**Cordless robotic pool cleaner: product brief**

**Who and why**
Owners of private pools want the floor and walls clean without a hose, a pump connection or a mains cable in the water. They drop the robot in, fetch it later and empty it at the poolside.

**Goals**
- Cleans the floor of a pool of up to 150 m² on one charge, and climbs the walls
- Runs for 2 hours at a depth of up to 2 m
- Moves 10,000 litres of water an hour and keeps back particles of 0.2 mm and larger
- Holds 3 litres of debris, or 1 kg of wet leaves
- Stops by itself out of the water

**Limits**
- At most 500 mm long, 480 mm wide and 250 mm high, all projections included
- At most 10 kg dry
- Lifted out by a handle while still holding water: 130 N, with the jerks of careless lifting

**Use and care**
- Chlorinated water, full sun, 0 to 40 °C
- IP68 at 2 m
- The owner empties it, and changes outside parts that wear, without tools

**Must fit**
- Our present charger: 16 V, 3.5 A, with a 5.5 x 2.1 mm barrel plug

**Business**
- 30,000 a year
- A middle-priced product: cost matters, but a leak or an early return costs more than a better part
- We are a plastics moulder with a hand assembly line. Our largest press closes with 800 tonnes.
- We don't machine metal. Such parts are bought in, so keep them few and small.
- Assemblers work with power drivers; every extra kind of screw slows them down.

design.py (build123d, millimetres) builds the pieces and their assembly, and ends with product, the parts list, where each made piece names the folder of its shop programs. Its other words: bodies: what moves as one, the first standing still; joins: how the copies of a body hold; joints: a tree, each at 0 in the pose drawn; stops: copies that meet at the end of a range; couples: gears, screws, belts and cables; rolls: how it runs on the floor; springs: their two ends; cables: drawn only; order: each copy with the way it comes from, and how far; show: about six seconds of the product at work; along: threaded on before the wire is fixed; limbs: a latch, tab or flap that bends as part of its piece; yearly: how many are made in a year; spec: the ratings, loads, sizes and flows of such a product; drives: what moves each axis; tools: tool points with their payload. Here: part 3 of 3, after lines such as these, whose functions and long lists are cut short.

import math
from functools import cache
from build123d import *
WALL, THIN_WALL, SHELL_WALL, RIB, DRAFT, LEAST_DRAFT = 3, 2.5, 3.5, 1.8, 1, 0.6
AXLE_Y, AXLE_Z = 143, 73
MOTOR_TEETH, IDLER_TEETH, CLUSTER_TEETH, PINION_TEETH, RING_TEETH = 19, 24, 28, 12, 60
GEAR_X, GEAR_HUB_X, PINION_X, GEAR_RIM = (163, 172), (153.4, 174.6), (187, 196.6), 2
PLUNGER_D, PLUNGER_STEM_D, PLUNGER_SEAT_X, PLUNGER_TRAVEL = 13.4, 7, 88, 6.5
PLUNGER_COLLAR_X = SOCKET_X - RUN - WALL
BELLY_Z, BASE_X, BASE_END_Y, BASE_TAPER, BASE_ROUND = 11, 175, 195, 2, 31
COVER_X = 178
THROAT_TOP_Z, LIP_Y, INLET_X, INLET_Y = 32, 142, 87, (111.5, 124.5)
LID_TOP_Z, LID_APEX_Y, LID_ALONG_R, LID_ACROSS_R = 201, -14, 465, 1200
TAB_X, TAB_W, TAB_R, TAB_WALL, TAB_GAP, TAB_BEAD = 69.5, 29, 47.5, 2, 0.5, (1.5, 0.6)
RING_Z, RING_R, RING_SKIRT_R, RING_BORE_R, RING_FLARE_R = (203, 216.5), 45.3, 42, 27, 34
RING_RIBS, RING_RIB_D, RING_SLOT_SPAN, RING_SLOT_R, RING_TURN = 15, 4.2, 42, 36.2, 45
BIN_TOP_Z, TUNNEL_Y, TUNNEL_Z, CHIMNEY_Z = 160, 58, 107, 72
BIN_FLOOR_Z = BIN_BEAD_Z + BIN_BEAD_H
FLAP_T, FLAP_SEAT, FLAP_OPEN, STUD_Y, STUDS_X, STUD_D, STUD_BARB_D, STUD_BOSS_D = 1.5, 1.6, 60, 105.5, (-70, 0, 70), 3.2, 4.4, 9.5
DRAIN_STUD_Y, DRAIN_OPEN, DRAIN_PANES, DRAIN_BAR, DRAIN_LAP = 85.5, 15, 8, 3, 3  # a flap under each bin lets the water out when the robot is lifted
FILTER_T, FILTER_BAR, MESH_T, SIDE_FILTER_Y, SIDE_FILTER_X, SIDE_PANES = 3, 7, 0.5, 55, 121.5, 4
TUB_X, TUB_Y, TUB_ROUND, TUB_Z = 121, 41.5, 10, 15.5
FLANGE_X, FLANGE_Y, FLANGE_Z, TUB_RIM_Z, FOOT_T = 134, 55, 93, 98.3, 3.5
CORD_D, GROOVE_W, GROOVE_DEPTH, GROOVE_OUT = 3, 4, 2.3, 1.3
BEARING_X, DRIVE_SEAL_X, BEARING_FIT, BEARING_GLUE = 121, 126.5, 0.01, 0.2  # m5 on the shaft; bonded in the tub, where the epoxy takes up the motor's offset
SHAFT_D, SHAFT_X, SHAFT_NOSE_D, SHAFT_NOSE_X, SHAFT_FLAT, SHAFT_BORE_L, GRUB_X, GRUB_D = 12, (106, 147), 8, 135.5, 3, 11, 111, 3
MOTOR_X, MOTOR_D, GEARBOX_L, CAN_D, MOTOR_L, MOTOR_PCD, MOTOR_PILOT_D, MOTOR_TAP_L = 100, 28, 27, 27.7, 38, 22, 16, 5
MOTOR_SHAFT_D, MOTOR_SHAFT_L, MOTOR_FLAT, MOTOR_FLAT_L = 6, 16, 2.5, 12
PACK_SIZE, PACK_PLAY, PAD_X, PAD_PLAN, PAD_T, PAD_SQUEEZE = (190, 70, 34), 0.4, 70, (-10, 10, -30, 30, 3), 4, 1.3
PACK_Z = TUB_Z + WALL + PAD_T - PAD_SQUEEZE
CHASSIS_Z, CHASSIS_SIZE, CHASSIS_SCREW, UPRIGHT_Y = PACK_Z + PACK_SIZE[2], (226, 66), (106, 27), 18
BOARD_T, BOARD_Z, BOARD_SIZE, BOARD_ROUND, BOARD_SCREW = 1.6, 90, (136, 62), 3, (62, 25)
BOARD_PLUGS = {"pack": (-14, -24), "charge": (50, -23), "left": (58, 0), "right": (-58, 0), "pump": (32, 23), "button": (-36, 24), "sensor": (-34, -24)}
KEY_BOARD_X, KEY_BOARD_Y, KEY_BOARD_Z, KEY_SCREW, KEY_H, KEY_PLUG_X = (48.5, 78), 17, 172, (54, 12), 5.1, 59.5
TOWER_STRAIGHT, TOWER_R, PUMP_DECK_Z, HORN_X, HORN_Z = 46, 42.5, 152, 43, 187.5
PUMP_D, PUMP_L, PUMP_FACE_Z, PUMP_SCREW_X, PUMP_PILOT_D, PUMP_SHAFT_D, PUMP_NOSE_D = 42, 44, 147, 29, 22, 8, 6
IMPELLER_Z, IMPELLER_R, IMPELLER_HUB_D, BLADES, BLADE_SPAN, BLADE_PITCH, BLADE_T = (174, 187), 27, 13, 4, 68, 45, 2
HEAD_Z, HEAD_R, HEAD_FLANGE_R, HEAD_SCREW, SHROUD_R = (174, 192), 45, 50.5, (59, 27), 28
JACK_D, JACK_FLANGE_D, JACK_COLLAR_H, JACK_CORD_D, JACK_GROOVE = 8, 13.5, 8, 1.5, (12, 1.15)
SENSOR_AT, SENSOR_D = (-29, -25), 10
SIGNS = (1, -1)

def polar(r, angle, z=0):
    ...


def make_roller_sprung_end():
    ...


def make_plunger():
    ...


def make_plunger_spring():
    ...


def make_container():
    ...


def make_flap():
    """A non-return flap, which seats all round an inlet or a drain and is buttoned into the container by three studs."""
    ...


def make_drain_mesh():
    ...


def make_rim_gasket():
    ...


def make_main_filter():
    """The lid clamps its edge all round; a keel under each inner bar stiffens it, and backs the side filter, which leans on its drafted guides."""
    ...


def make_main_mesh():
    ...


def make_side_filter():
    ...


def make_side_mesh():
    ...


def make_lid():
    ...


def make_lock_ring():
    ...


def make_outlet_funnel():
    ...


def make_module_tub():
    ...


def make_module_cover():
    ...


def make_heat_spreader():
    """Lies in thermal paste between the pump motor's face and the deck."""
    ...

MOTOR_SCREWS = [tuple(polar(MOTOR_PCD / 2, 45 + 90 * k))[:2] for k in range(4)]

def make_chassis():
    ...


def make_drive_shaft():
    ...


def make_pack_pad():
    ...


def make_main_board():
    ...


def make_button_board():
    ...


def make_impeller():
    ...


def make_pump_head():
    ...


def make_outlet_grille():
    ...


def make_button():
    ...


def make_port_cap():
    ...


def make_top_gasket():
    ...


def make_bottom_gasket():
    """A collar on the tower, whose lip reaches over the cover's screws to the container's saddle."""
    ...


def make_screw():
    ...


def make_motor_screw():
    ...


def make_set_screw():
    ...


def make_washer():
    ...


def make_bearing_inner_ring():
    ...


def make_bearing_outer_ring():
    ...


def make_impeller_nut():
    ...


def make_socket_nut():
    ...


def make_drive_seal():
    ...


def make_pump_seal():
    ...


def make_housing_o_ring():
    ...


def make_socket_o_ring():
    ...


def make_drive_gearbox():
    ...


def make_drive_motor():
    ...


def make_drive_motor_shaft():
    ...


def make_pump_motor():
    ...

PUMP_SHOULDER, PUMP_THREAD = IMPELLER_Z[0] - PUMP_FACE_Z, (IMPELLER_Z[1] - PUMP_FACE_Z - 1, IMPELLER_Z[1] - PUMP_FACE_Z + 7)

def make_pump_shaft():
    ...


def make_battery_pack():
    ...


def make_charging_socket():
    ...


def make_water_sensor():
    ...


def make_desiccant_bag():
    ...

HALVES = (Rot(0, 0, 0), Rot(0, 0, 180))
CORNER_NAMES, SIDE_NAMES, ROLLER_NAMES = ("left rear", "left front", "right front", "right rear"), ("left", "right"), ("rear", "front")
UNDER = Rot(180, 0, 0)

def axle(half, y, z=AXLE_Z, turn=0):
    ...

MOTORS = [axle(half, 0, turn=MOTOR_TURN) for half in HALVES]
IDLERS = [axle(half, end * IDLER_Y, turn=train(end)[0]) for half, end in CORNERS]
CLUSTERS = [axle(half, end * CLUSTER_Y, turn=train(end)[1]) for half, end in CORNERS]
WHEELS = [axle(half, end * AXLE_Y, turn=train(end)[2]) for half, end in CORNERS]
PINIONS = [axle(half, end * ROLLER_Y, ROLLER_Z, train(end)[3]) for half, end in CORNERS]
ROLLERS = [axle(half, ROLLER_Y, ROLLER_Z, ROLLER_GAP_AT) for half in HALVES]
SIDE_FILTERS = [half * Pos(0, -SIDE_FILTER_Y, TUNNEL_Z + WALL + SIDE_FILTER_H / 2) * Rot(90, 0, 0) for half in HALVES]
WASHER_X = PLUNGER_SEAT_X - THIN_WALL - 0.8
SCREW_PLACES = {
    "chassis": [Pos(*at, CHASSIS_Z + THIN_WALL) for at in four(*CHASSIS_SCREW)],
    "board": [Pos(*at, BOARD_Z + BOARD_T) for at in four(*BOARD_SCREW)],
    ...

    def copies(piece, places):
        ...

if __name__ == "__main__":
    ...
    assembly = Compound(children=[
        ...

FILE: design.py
        *copies(make_roller_sprung_end(), [place * UNDER for place in ROLLERS]),  # Roller sprung end
        *copies(make_plunger(), [place * UNDER for place in ROLLERS]),  # Roller plunger
        *copies(make_plunger_spring(), [place * UNDER * Pos(0, 0, PLUNGER_SEAT_X) for place in ROLLERS]),  # Plunger spring
        *copies(make_washer(), [place * UNDER * Pos(0, 0, WASHER_X) for place in ROLLERS]),  # Plunger washer
        Pos() * make_container(),  # Debris container-1
        *copies(make_flap(), [half * Pos(0, STUD_Y, CHIMNEY_Z) for half in HALVES]),  # Intake flap
        *copies(make_flap(), [half * Pos(0, DRAIN_STUD_Y, BIN_FLOOR_Z) * UNDER for half in HALVES]),  # Drain flap
        *copies(make_drain_mesh(), [half * Pos(0, 0, BIN_FLOOR_Z + WALL) for half in HALVES]),  # Drain mesh
        *copies(make_side_filter(), SIDE_FILTERS),  # Side filter frame
        *copies(make_side_mesh(), [place * Pos(0, 0, FILTER_T) for place in SIDE_FILTERS]),  # Side filter mesh
        Pos(0, 0, BIN_TOP_Z) * make_main_filter(),  # Main filter frame-1
        *copies(make_main_mesh(), [half * Pos(0, 0, BIN_TOP_Z - MESH_T) for half in HALVES]),  # Main filter mesh
        Pos(0, 0, BIN_TOP_Z + FILTER_T) * make_rim_gasket(),  # Rim gasket-1
        Pos() * make_lid(),  # Container lid-1
        Pos() * make_lock_ring(),  # Lock ring-1
        Pos() * make_outlet_funnel(),  # Outlet funnel-1
        Pos() * make_module_tub(),  # Module tub-1
        Pos() * make_module_cover(),  # Module cover-1
        Pos(0, 0, TUB_RIM_Z - GROOVE_DEPTH + CORD_D / 2) * make_housing_o_ring(),  # Housing O-ring-1
        *copies(make_pack_pad(), [Pos(s * PAD_X, 0, TUB_Z + WALL) for s in SIGNS]),  # Battery pad
        Pos(0, 0, PACK_Z) * make_battery_pack(),  # Battery pack-1
        Pos() * make_chassis(),  # Motor chassis-1
        Pos(0, 0, CHASSIS_Z + THIN_WALL) * make_desiccant_bag(),  # Desiccant bag-1
        *copies(make_drive_gearbox(), [axle(half, 0) * Pos(0, 0, MOTOR_X) for half in HALVES]),  # Drive gearbox
        *copies(make_drive_motor(), [axle(half, 0) * Pos(0, 0, MOTOR_X) for half in HALVES]),  # Drive motor
        *copies(make_drive_motor_shaft(), [place * Pos(0, 0, MOTOR_X) for place in MOTORS]),  # Drive motor shaft
        *copies(make_motor_screw(), [axle(half, 0) * Pos(*at, MOTOR_X + WALL) for half in HALVES for at in MOTOR_SCREWS]),  # Motor screw
        *copies(make_drive_shaft(), MOTORS),  # Drive shaft
        *copies(make_set_screw(), [place * Pos(MOTOR_FLAT + 4, 0, GRUB_X) * Rot(0, 90, 0) for place in MOTORS]),  # Set screw
        *copies(make_bearing_inner_ring(), [place * Pos(0, 0, BEARING_X) for place in MOTORS]),  # Bearing inner ring
        *copies(make_bearing_outer_ring(), [place * Pos(0, 0, BEARING_X) for place in MOTORS]),  # Bearing outer ring
        *copies(make_drive_seal(), [place * Pos(0, 0, DRIVE_SEAL_X) for place in MOTORS]),  # Drive shaft seal
        Pos(0, 0, BOARD_Z) * make_main_board(),  # Main board-1
        Pos(0, 0, KEY_BOARD_Z) * make_button_board(),  # Button board-1
        Pos(0, 0, PUMP_FACE_Z) * make_heat_spreader(),  # Heat spreader-1
        Pos(0, 0, PUMP_FACE_Z) * make_pump_motor(),  # Pump motor-1
        Pos(0, 0, PUMP_FACE_Z) * make_pump_shaft(),  # Pump motor shaft-1
        Pos(0, 0, PUMP_DECK_Z) * make_pump_seal(),  # Pump shaft seal-1
        Pos() * make_impeller(),  # Impeller-1
        Pos(0, 0, IMPELLER_Z[1]) * make_impeller_nut(),  # Impeller nut-1
        Pos() * make_pump_head(),  # Pump head-1
        Pos() * make_outlet_grille(),  # Outlet grille-1
        Pos() * make_button(),  # Power button-1
        Pos() * make_port_cap(),  # Port cap-1
        Pos(TAB_X, 0, HORN_Z) * make_charging_socket(),  # Charging socket-1
        Pos(TAB_X, 0, HORN_Z - JACK_GROOVE[1] / 2) * make_socket_o_ring(),  # Socket O-ring-1
        Pos(TAB_X, 0, HORN_Z - WALL - 4) * make_socket_nut(),  # Socket nut-1
        Pos(*SENSOR_AT, PUMP_DECK_Z) * make_water_sensor(),  # Water sensor-1
        Pos(0, 0, HEAD_Z[0] + THIN_WALL) * make_top_gasket(),  # Top gasket-1
        Pos(0, 0, TUB_RIM_Z + WALL) * make_bottom_gasket(),  # Bottom gasket-1
        *copies(make_screw(), [place for places in SCREW_PLACES.values() for place in places]),  # Screw
    ])


# The product

def named(piece, *numbers):
    return [f"{piece}-{n}" for n in numbers]


def screws(job):
    first = sum(len(places) for places in list(SCREW_PLACES.values())[:list(SCREW_PLACES).index(job)])
    return named("Screw", *range(first + 1, first + len(SCREW_PLACES[job]) + 1))


def made(folder, material, finish, **more):
    return {"folder": folder, "material": material, "finish": finish, **more}


def hinge(name, place, x, on="frame"):
    return {"name": name, "type": "hinge", "on": on, "moves": name, "at": tuple((place * Pos(0, 0, x)).position), "axis": [1, 0, 0]}


def put(names, way=(0, 0, 1), travel=40):
    return {"put": [names] if isinstance(names, str) else names, "from": list(way), "travel": travel}


def group(name, first, *steps):
    return {"group": name, "steps": [{"put": [first]}, *steps]}


def lead(d, colour, *points):
    """A lead through these points; it leaves and enters along its first and last stretch."""
    points = [Vector(p) for p in points]
    ways = [points[1] - points[0], *[c - a for a, c in zip(points, points[2:])], points[-1] - points[-2]]
    return {"d": d, "finish": f"{colour} plastic", "through": [["frame", tuple(p), tuple(w.normalized())] for p, w in zip(points, ways)]}


def spare_turn(x, y, z, r, drift):
    """One turn of slack, entered and left downward, so that the module's cover can be lifted to unplug it."""
    return [(x - r + polar(r, angle).X, y + drift * angle / 360, z - polar(r, angle).Y) for angle in range(0, 361, 90)]

def into_plug(name, dx=0, dy=0, rise=16):
    x, y = BOARD_PLUGS[name]
    return (x + dx, y + dy, BOARD_Z + rise), (x + dx, y + dy, BOARD_Z + BOARD_T + 1)


WHITE, GREY, DARK, CLEAR = "#eeeaec plastic", "#a0a0a2 plastic", "#4c4c4e plastic", "#dcd8dc rubber"
DRIVE_MOTOR = "planetary gear motor 28 mm, 12 V, 220 rpm, 0.2 N m"
PUMP_MOTOR = "brushless pump motor 42 mm with flange and built-in driver, 12 V 30 W, 2800 rpm, 0.08 N m, stainless shaft"
WET_SEAL = "twin lip, nbr, stainless spring, packed with grease"
RATIO = CLUSTER_TEETH / MOTOR_TEETH * RING_TEETH / PINION_TEETH
OUTWARD, DOWN = [(1, 0, 0), (-1, 0, 0)], (0, 0, -1)
INWARD = OUTWARD[::-1]
TERMINAL_X, EDGE_Y = MOTOR_X - GEARBOX_L - MOTOR_L - 6, BOARD_SIZE[1] / 2 + 3
BUTTON_ROOT_X, BUTTON_PRESS = -54, 2.8  # degrees: 0.75 mm at the switch
FLAP_ROOT = 4  # from the studs to where a flap bends
POLES = list(zip(SIGNS, ("red", "black")))

bodies = {"frame": ["Base-1"], "impeller": ["Pump motor shaft-1", "Impeller-1", "Impeller nut-1"], "lock ring": ["Lock ring-1"], "port cap": ["Port cap-1"],
          "container": ["Debris container-1", "Container lid-1", "Outlet funnel-1", "Main filter frame-1", "Rim gasket-1",
                        *[c for p in ("Intake flap", "Drain flap", "Drain mesh", "Side filter frame", "Side filter mesh", "Main filter mesh") for c in named(p, 1, 2)]]}
joints = [{"name": "impeller", "type": "hinge", "on": "frame", "moves": "impeller", "at": [0, 0, PUMP_FACE_Z], "axis": [0, 0, 1]},
          {"name": "container", "type": "slide", "on": "frame", "moves": "container", "at": [0, 0, BIN_TOP_Z], "axis": [0, 0, 1], "range": [0, 200],
           "comes_out": True, "holds_by": "hand", "after": {"lock ring": RING_TURN}},
          {"name": "lock ring", "type": "hinge", "on": "container", "moves": "lock ring", "at": [0, 0, RING_Z[0]], "axis": [0, 0, 1], "range": [0, RING_TURN],
           "holds_by": ["Lock ring-1", "Container lid-1"]},
          {"name": "port cap", "type": "slide", "on": "frame", "moves": "port cap", "at": [TAB_X, 0, HORN_Z], "axis": [0, 0, 1], "range": [0, 30],
           "comes_out": True, "holds_by": ["Port cap-1", "Module cover-1"]}]
couples, stops, springs = [], [{"joint": "lock ring", "at": 0, "between": ["Lock ring-1", "Outlet grille-1"]},
                               {"joint": "lock ring", "at": RING_TURN, "between": ["Lock ring-1", "Container lid-1"]}], []
joins = [["Left handle arm-1", "Handle bar-1", "glue"], ["Right handle arm-1", "Handle bar-1", "glue"], ["Handle cap-1", "Left handle arm-1", "glue"],
         ["Handle cap-2", "Right handle arm-1", "glue"], ["Container lid-1", "Debris container-1", "snap"], ["Outlet grille-1", "Pump head-1", "weld"],
         ["Water sensor-1", "Module cover-1", "glue"], ["Desiccant bag-1", "Motor chassis-1", "glue"],
         ["Outlet funnel-1", "Container lid-1", "glue"], ["Rim gasket-1", "Main filter frame-1", "glue"],
         ["Pump shaft seal-1", "Module cover-1", "press"], ["Top gasket-1", "Pump head-1", "glue"],
         ["Bottom gasket-1", "Module cover-1", "press"], ["Power button-1", "Module cover-1", "press"]]  # these two are stretched on
# Set screws, motor screws and the socket's nut have thread lock; no join names it

for n, side in enumerate(SIDE_NAMES, 1):
    roller, plunger, place = f"{ROLLER_NAMES[n - 1]} roller", f"{ROLLER_NAMES[n - 1]} plunger", ROLLERS[n - 1]
    seat, collar = (tuple((place * Pos(0, 0, -x)).position) for x in (PLUNGER_SEAT_X, PLUNGER_COLLAR_X))
    bodies[f"{side} motor"] = [f"{p}-{n}" for p in ("Drive motor shaft", "Drive shaft", "Set screw", "Bearing inner ring", "Motor gear")]
    bodies[roller] = [f"{p}-{n}" for p in ("Roller core", "Roller drive end", "Roller sprung end", "Plunger spring")] + named("Brush mat", 2 * n - 1, 2 * n) + [f"Roller pinion-{2 * n - 1}"]
    bodies[plunger] = [f"Roller plunger-{n}", f"Plunger washer-{n}", screws("plunger")[n - 1]]
    joints += [hinge(f"{side} motor", MOTORS[n - 1], BEARING_X), hinge(roller, place, 0),
               {"name": plunger, "type": "turn-slide", "on": roller, "moves": plunger, "at": collar, "axis": OUTWARD[n - 1], "range": [0, PLUNGER_TRAVEL]}]
    stops.append({"joint": f"{plunger}.slide", "at": PLUNGER_TRAVEL, "between": [f"Roller plunger-{n}", f"Roller sprung end-{n}"]})
    springs.append({"copy": f"Plunger spring-{n}", "from": [roller, seat], "to": [plunger, collar]})
    joins += [[f"{end}-{n}", f"Roller core-{n}", "glue"] for end in ("Roller drive end", "Roller sprung end")]
    joins += [[f"Bearing outer ring-{n}", "Module tub-1", "glue"], [f"Drive shaft seal-{n}", "Module tub-1", "press"], [f"Bearing inner ring-{n}", f"Drive shaft-{n}", "press"],
              [f"Foam float-{n}", "Base-1", "glue"], [f"Battery pad-{n}", "Module tub-1", "glue"], [f"Intake flap-{n}", "Debris container-1", "snap"],
              [f"Side filter mesh-{n}", f"Side filter frame-{n}", "glue"], [f"Main filter mesh-{n}", "Main filter frame-1", "glue"],
              [f"Drain flap-{n}", "Debris container-1", "snap"], [f"Drain mesh-{n}", "Debris container-1", "glue"], [f"Throat gasket-{n}", f"Intake-{n}", "glue"]]

for k, corner in enumerate(CORNER_NAMES):
    n, side, turns_roller = k + 1, k // 2 + 1, k % 2 == 0
    pinion_body = f"{ROLLER_NAMES[side - 1]} roller" if turns_roller else f"{corner} socket"
    stages = [(f"{corner} wheel", f"Wheel-{n}"), (f"{corner} cluster", f"Cluster gear-{n}"), (f"{corner} idler", f"Idler gear-{n}"), (f"{SIDE_NAMES[side - 1]} motor", f"Motor gear-{side}")]
    bodies |= {name: [copy] for name, copy in stages[:3]}
    bodies[f"{corner} wheel"].append(f"Tyre-{n}")
    joints += [hinge(name, places[k], x) for (name, _), places, x in zip(stages, (WHEELS, CLUSTERS, IDLERS), (PINION_X[0], GEAR_X[0], GEAR_X[0]))]
    if not turns_roller:
        bodies[pinion_body] = [f"Roller pinion-{n}"]
        joints.append(hinge(pinion_body, PINIONS[k], COVER_X))
    # The motor drives both ends; toward the wheel that is named under "drives", the couples are listed from that wheel back
    for slow, fast, ratio in zip(stages, stages[1:], (RING_TEETH / PINION_TEETH, -CLUSTER_TEETH / IDLER_TEETH, -IDLER_TEETH / MOTOR_TEETH)):
        follower, driver, ratio = (fast, slow, ratio) if turns_roller else (slow, fast, 1 / ratio)
        couples.append({"follows": follower[0], "drive": driver[0], "ratio": ratio, "between": [follower[1], driver[1]]})
    couples.append({"follows": pinion_body, "drive": f"{corner} wheel", "ratio": RING_TEETH / PINION_TEETH, "between": [f"Roller pinion-{n}", f"Wheel-{n}"]})
    joins += [[f"Tyre-{n}", f"Wheel-{n}", "overmould"], [f"Wheel locker-{n}", f"Side cover-{side}", "snap"]]


def each_side(*pieces, travel=40):
    """Steps that put these pieces on from the left and from the right."""
    return [put([f"{p}-{n}" for p in pieces], way, travel) for n, way in enumerate(OUTWARD, 1)]


def each_corner(piece, travel=60):
    return [put(named(piece, 2 * n - 1, 2 * n), way, travel) for n, way in enumerate(OUTWARD, 1)]


order = [
    group("motors", "Motor chassis-1",
          *[{"put": [f"{part}-{n}" for part in ("Drive gearbox", "Drive motor", "Drive motor shaft")], "path": [[way[0] * (MOTOR_SHAFT_L + 1), 0, 0], [0, 0, 50]]} for n, way in enumerate(INWARD, 1)],
          *[put(named("Motor screw", *range(4 * n - 3, 4 * n + 1)), way, 20) for n, way in enumerate(OUTWARD, 1)], put("Desiccant bag-1")),
    group("tower", "Module cover-1", put("Pump shaft seal-1", travel=50), put("Heat spreader-1", DOWN, 70), put(["Pump motor-1", "Pump motor shaft-1"], DOWN, 110), put(screws("pump"), DOWN, 70),
          put("Button board-1", DOWN, 90), put(screws("button"), DOWN, 100), put("Water sensor-1", travel=60), put("Socket O-ring-1"), put("Charging socket-1"), put("Socket nut-1", DOWN, 100)),
    group("head", "Pump head-1", put("Outlet grille-1"), put("Top gasket-1")),
    *[group(f"{side} shaft", f"Drive shaft-{n}", put([f"Bearing outer ring-{n}", f"Bearing inner ring-{n}"], INWARD[n - 1])) for n, side in enumerate(SIDE_NAMES, 1)],
    group("module", "Module tub-1", put(named("Battery pad", 1, 2), travel=90), put("Battery pack-1", travel=90), put("@motors", travel=60), put(screws("chassis"), travel=70),
          *[put(f"@{side} shaft", way) for side, way in zip(SIDE_NAMES, OUTWARD)], put(named("Set screw", 1, 2)), *each_side("Drive shaft seal"),
          put("Main board-1"), put(screws("board")), put("Housing O-ring-1"), put("@tower"), put(screws("flange")), put("Bottom gasket-1", travel=110),
          put("Impeller-1"), put("Impeller nut-1"), put("Power button-1"), put("@head"), put(screws("head")), put("Port cap-1")),
    *[group(f"{name} roller", f"Roller core-{n}", *[put(f"Brush mat-{m}", OUTWARD[n - 1], 240) for m in (2 * n - 1, 2 * n)], put(f"Roller drive end-{n}", OUTWARD[n - 1]),
            group(f"{name} sprung end", f"Roller sprung end-{n}", put(f"Plunger spring-{n}", INWARD[n - 1]), put(f"Roller plunger-{n}", INWARD[n - 1]),
                  put(f"Plunger washer-{n}", OUTWARD[n - 1]), put(screws("plunger")[n - 1], OUTWARD[n - 1])),
            put(f"@{name} sprung end", INWARD[n - 1], 50)) for n, name in enumerate(ROLLER_NAMES, 1)],
    group("handle", "Handle bar-1", put("Left handle arm-1", OUTWARD[0]), put("Right handle arm-1", OUTWARD[1]), *each_side("Handle cap")),
    group("top", "Top shell-1", put("@handle"), put(named("Handle screw", 1, 2, 3, 4), DOWN, 150)),
    # A tyre is moulded over its wheel, not pushed on
    *[group(f"{corner} wheel", f"Wheel-{k + 1}", put(f"Tyre-{k + 1}", INWARD[k // 2])) for k, corner in enumerate(CORNER_NAMES)],
    *[group(f"side filter {n}", f"Side filter frame-{n}", put(f"Side filter mesh-{n}", (0, -s, 0))) for n, s in enumerate(SIGNS, 1)],
    group("main filter", "Main filter frame-1", put(named("Main filter mesh", 1, 2), DOWN), put("Rim gasket-1")),
    group("container", "Debris container-1", put(named("Drain mesh", 1, 2), travel=130), put(named("Drain flap", 1, 2), DOWN), put(named("Intake flap", 1, 2), travel=100),
          put("@side filter 1", travel=60), put("@side filter 2", travel=60), put("@main filter"), put("Container lid-1")),
    {"put": ["Base-1"]}, put(named("Ballast plate", 1, 2), travel=140), put(screws("ballast"), travel=140), put(named("Intake", 1, 2), travel=150), put(screws("intake"), travel=140),
    put(named("Throat gasket", 1, 2), travel=130), put("@module", travel=150), put(screws("module"), travel=140), *each_side("Motor gear", travel=70), *each_corner("Idler gear"), *each_corner("Cluster gear"),
    *each_side("Side cover"), *[put(screws(side), way) for side, way in zip(SIDE_NAMES, OUTWARD)],
    # The rollers can also go in last, with their plungers pressed back
    *[put(f"@{name} roller", (0, s, 0), 80) for name, s in zip(ROLLER_NAMES, SIGNS)], *each_corner("Roller pinion", 100),
    put(named("Foam float", 1, 2), travel=70), put("@top", travel=140), put(screws("shell"), travel=110),
    *[put(f"@{corner} wheel", OUTWARD[k // 2]) for k, corner in enumerate(CORNER_NAMES)], *each_corner("Wheel locker", 30),
    # Ring and funnel go on the lid beforehand, and the container is lowered with its ring open
    put("@container", travel=200), {**put("Lock ring-1"), "turn": {"at": [0, 0, RING_Z[0]], "axis": [0, 0, 1], "angle": RING_TURN}}, put("Outlet funnel-1"),
]

product = {
    "name": "Cordless robotic pool cleaner",
    "yearly": 30000,
    "pieces": {
        "Base": made("base", "ASA", WHITE), "Top shell": made("top_shell", "ASA", WHITE), "Side cover": made("side_cover", "ASA", WHITE),
        "Intake": made("intake", "PBT-GF30", DARK), "Ballast plate": made("ballast", "stainless steel 316", "stainless steel"), "Foam float": made("float", "foam", "white foam"),
        "Left handle arm": made("left_handle_arm", "ASA", WHITE), "Right handle arm": made("right_handle_arm", "ASA", WHITE),
        "Handle bar": made("handle_bar", "ASA", WHITE), "Handle cap": made("handle_cap", "ASA", GREY),
        "Wheel": made("wheel", "ASA", WHITE), "Tyre": made("tyre", "TPE", "#58585a rubber"), "Wheel locker": made("wheel_locker", "acetal (POM)", GREY),
        "Motor gear": made("motor_gear", "acetal (POM)", "white plastic"), "Idler gear": made("idler", "PBT-GF30", "black plastic"),
        "Cluster gear": made("cluster_gear", "acetal (POM)", DARK), "Roller pinion": made("roller_pinion", "acetal (POM)", DARK),
        "Roller core": made("roller_core", "PVC", DARK), "Brush mat": made("brush_mat", "TPE", "#444446 rubber"),
        "Roller drive end": made("roller_drive_end", "ASA", DARK), "Roller sprung end": made("roller_sprung_end", "ASA", DARK),
        "Roller plunger": made("plunger", "PBT-GF30", DARK), "Plunger spring": made("plunger_spring", "stainless steel 304", "stainless steel"),
        "Debris container": made("container", "ABS", DARK), "Intake flap": made("flap", "silicone", CLEAR), "Drain flap": made("flap", "silicone", CLEAR),
        "Throat gasket": made("throat_gasket", "foam", "grey foam"), "Rim gasket": made("rim_gasket", "foam", "grey foam"),
        "Side filter frame": made("side_filter", "ABS", DARK), "Main filter frame": made("main_filter", "ABS", DARK),
        "Side filter mesh": made("side_mesh", "fabric", "white fabric"), "Main filter mesh": made("main_mesh", "fabric", "white fabric"),
        "Drain mesh": made("drain_mesh", "fabric", "white fabric"),
        "Container lid": made("lid", "PC", "#747476 plastic"), "Lock ring": made("lock_ring", "PC", GREY), "Outlet funnel": made("outlet_funnel", "PC", GREY),
        "Module tub": made("module_tub", "PBT-GF30", DARK), "Module cover": made("module_cover", "PBT-GF30", DARK), "Motor chassis": made("chassis", "PBT-GF30", "black plastic"),
        "Battery pad": made("pack_pad", "foam", "black foam"), "Heat spreader": made("heat_spreader", "aluminium 5052-H32", "aluminium"),
        "Drive shaft": made("drive_shaft", "stainless steel 316", "stainless steel"),
        "Main board": made("main_board", "FR4", "green"), "Button board": made("button_board", "FR4", "green"),
        "Impeller": made("impeller", "PP-GF30", "black plastic"), "Pump head": made("pump_head", "ASA", GREY), "Outlet grille": made("outlet_grille", "ASA", WHITE),
        "Power button": made("button", "silicone", CLEAR), "Port cap": made("port_cap", "silicone", CLEAR),
        "Top gasket": made("top_gasket", "foam", "grey foam"), "Bottom gasket": made("bottom_gasket", "silicone", CLEAR),
        "Battery pack": {"bought": "LiFePO4 battery pack 12.8 V 7.5 Ah 96 Wh with protection board and thermistor", "finish": "blue plastic", "grams": 900},
        "Drive gearbox": {"bought": DRIVE_MOTOR, "material": "steel and zinc", "finish": "steel", "grams": 70.2,
                          "threads": [{"male": False, "d": 3, "pitch": 0.5, "from": [*at, 0], "to": [*at, -MOTOR_TAP_L]} for at in MOTOR_SCREWS]},
        "Drive motor": {"bought": DRIVE_MOTOR, "material": "zinc steel", "finish": "grey zinc steel", "grams": 85},
        "Drive motor shaft": {"bought": DRIVE_MOTOR, "material": "steel C45", "finish": "steel", "grams": 5.3},
        "Pump motor": {"bought": PUMP_MOTOR, "material": "steel", "finish": "black paint", "grams": 300},
        "Pump motor shaft": {"bought": PUMP_MOTOR, "material": "stainless steel 316", "finish": "stainless steel", "grams": 32,
                             "threads": [{"male": True, "d": 5, "pitch": 0.8, "from": [0, 0, PUMP_THREAD[0]], "to": [0, 0, PUMP_THREAD[1]]}]},
        "Charging socket": {"bought": "sealed DC barrel socket IP68, panel 5.5 x 2.1, M8, 24 V 5 A", "material": "PBT-GF30", "finish": "black plastic", "grams": 3,
                            "threads": [{"male": True, "d": JACK_D, "pitch": 1, "from": [0, 0, -JACK_CORD_D], "to": [0, 0, -8]}]},
        "Socket O-ring": {"bought": "ORING 8x1.5", "material": "rubber EPDM"}, "Socket nut": {"bought": "ISO4035 M8x1"},
        "Water sensor": {"bought": "optical water sensor with prism, 10 mm, 3.3 V", "material": "PC", "finish": "clear", "grams": 3},
        "Desiccant bag": {"bought": "silica gel bag 5 g", "material": "fabric", "finish": "white fabric", "grams": 5},
        "Housing O-ring": {"bought": "O-ring 200 x 3, NBR 70", "material": "rubber NBR", "finish": "black rubber", "grams": 6},
        "Drive shaft seal": {"bought": f"rotary shaft seal 12 x 24 x 7, {WET_SEAL}", "material": "rubber NBR", "finish": "black rubber", "grams": 4},
        "Pump shaft seal": {"bought": f"rotary shaft seal 8 x 22 x 7, {WET_SEAL}", "material": "rubber NBR", "finish": "black rubber", "grams": 5},
        "Bearing inner ring": {"bought": "BEARING 6801"}, "Bearing outer ring": {"bought": "BEARING 6801"},
        "Screw": {"bought": "TAPPING 3.5x13", "material": "stainless steel 316", "finish": "stainless steel"},
        "Handle screw": {"bought": "TAPPING 4.8x22", "material": "stainless steel 316", "finish": "stainless steel"},
        "Motor screw": {"bought": "ISO7045 M3x6"}, "Set screw": {"bought": "ISO4026 M3x4", "material": "stainless steel 316"},
        "Impeller nut": {"bought": "ISO7040 M5", "material": "stainless steel 316", "finish": "stainless steel"},
        "Plunger washer": {"bought": "ISO7089 M4", "material": "stainless steel 316", "finish": "stainless steel"},
    },
    "bodies": bodies, "joints": joints, "joins": joins, "couples": couples, "stops": stops, "springs": springs, "order": order,
    "limbs": [{"name": "button", "of": "Power button-1", "box": [[-TAB_X - 4, -4, KEY_BOARD_Z], [-TAB_X + 4, 4, LID_TOP_Z]], "range": [0, BUTTON_PRESS],
               "at": [BUTTON_ROOT_X, 0, LID_TOP_Z - 1.5 * TAB_WALL], "axis": [0, -1, 0]},
              *[{"name": f"{name} {job}", "of": f"{piece}-{n}", "box": [[-INLET_X - 5, FLAP_ROOT, -1], [INLET_X + 5, 30, FLAP_T + 1]], "range": [0, opens],
                 "at": [0, s * y, z], "axis": [s, 0, 0]} for n, name, s in zip((1, 2), ROLLER_NAMES, SIGNS)
                for job, piece, opens, y, z in (("flap", "Intake flap", FLAP_OPEN, STUD_Y + FLAP_ROOT, CHIMNEY_Z + FLAP_T),
                                                ("drain", "Drain flap", DRAIN_OPEN, DRAIN_STUD_Y - FLAP_ROOT, BIN_FLOOR_Z - FLAP_T))]],
    "drives": [*[{"joint": f"{corner} wheel", "by": [f"Drive gearbox-{n}", f"Drive motor shaft-{n}"], "rated": 1.2, "peak": 2.4, "speed": round(220 * 6 / RATIO)}
                 for n, corner in enumerate(CORNER_NAMES[::2], 1)],
               {"joint": "impeller", "by": ["Pump motor-1", "Pump motor shaft-1"], "rated": 0.08, "peak": 0.1, "speed": 2800 * 6}],
    "rolls": {"along": [0, -1, 0], "wheels": [[f"{corner} wheel", f"Tyre-{n}"] for n, corner in enumerate(CORNER_NAMES, 1)]},
    "tools": [{"on": "Debris container-1", "at": [0, (STUD_Y + DRAIN_STUD_Y) / 2, BIN_FLOOR_Z + WALL], "payload_kg": 1}],  # wet leaves
    # Pack rail: 12.8 V from the pack, 3.6 A at work, through a 7.5 A fuse on the main board.
    #   Left and right drive motor: a DRV8870 bridge each, limited to 1.4 A by a shunt, on which the controller also sees a stall; two leads each.
    #   Pump motor: a switch in its supply and a shunt in its return, 2.4 A, cut off at 3 A; a four-core cable with supply, speed signal and tachometer.
    # Logic rail: 3.3 V, 50 mA through a diode each from the pack rail and the charge rail, so that a flat pack can be charged: controller, gyroscope,
    #   water sensor (three cores), button and lamps (twice three cores). Sensor and current amplifiers are off in standby, which draws 0.08 mA.
    #   The button is the stop: the controller opens both bridges and the pump's switch, as it does out of water and on charge.
    # Charge rail: 16 V, 3.5 A from the socket (two leads) through a step-down stage, which the controller regulates, to the pack, 14.6 V.
    # Each lead ends in a keyed plug; only the sockets are drawn, on the boards
    "cables": [
        *[lead(2.2, colour, (BOARD_PLUGS["pack"][0] - 2 * s, -22, CHASSIS_Z), (BOARD_PLUGS["pack"][0] - 2 * s, -22, CHASSIS_Z + 8), (BOARD_PLUGS["pack"][0] - 2 * s, -EDGE_Y, BOARD_Z - 4),
               (BOARD_PLUGS["pack"][0] - 2 * s, -EDGE_Y - 1, BOARD_Z + 16), (BOARD_PLUGS["pack"][0] - 2 * s, -EDGE_Y + 5, BOARD_Z + 25), *into_plug("pack", -2 * s)) for s, colour in POLES],
        *[lead(1.5, colour, (side * TERMINAL_X, s * 9, AXLE_Z), (side * (TERMINAL_X - 6), s * 12, AXLE_Z), (side * (TERMINAL_X - 2), s * 26, AXLE_Z + 4), (side * 38, s * EDGE_Y, BOARD_Z),
               (side * 48, s * 28, BOARD_Z + 20), (side * 56, s * 10, BOARD_Z + 26), *into_plug(name, 0, s * 1.25)) for name, side in zip(SIDE_NAMES, SIGNS) for s, colour in POLES],
        lead(3.5, "black", (PUMP_D / 2, 0, PUMP_FACE_Z - 22), (PUMP_D / 2 + 8, 0, PUMP_FACE_Z - 22), (55, 4, 123), (68, 9, 135), (54, 15, 146), (35, 21, 130), *into_plug("pump")),
        *[lead(1.8, colour, (TAB_X, s * 1.5, HORN_Z - 13), (TAB_X, s * 1.5, HORN_Z - 25), *spare_turn(TAB_X, s - 8, 136, 11, -12), (54 - 2 * s, -22, BOARD_Z + 29),
               *into_plug("charge", -2 * s)) for s, colour in POLES],
        *[lead(2.4, "grey", (-KEY_PLUG_X, 3 * s, KEY_BOARD_Z), (-KEY_PLUG_X, 3 * s, KEY_BOARD_Z - 14), *spare_turn(-54, 7 + 1.5 * s, 136, 11, 13), (-41 - 3 * s, 23, BOARD_Z + 30),
               *into_plug("button", -3 * s)) for s in SIGNS],
        lead(2.4, "grey", (*SENSOR_AT, PUMP_DECK_Z - 11), *spare_turn(*SENSOR_AT, 127, 10, 6), *into_plug("sensor")),
    ],
    "show": [{"move": {"button": BUTTON_PRESS}, "seconds": 0.15}, {"move": {"button": 0}, "light": True, "seconds": 0.15},
             {"move": {"impeller": 720, "front flap": FLAP_OPEN, "rear flap": FLAP_OPEN}, "seconds": 0.7},
             {"move": {"roll": 400, "impeller": 3600}, "seconds": 2, "steady": True},
             {"move": {"roll": 0, "impeller": 6480}, "seconds": 2, "steady": True},
             {"move": {"lock ring": RING_TURN, "front flap": 0, "rear flap": 0}, "seconds": 0.5},
             {"move": {"container": 170, "front drain": DRAIN_OPEN, "rear drain": DRAIN_OPEN}, "seconds": 1}],
    "spec": {"size": [423, 440, 226], "grams": 8700, "volts": 12.8, "watts": 46, "run_hours": 2, "ip": 68, "depth_m": 2, "use": "wet, outdoor", "celsius": [0, 40],
             "loads": [{"on": "Handle bar-1", "newtons": 130, "way": [0, 1, 0.6]}],  # lifted out by the handle, full of water
             "flows": [{"of": "water", "bar": 0.05, "in": [0, -sum(INLET_Y) / 2, BELLY_Z + 4], "out": [0, 0, RING_Z[1] - 2], "open": {"front flap": FLAP_OPEN}}]},
}
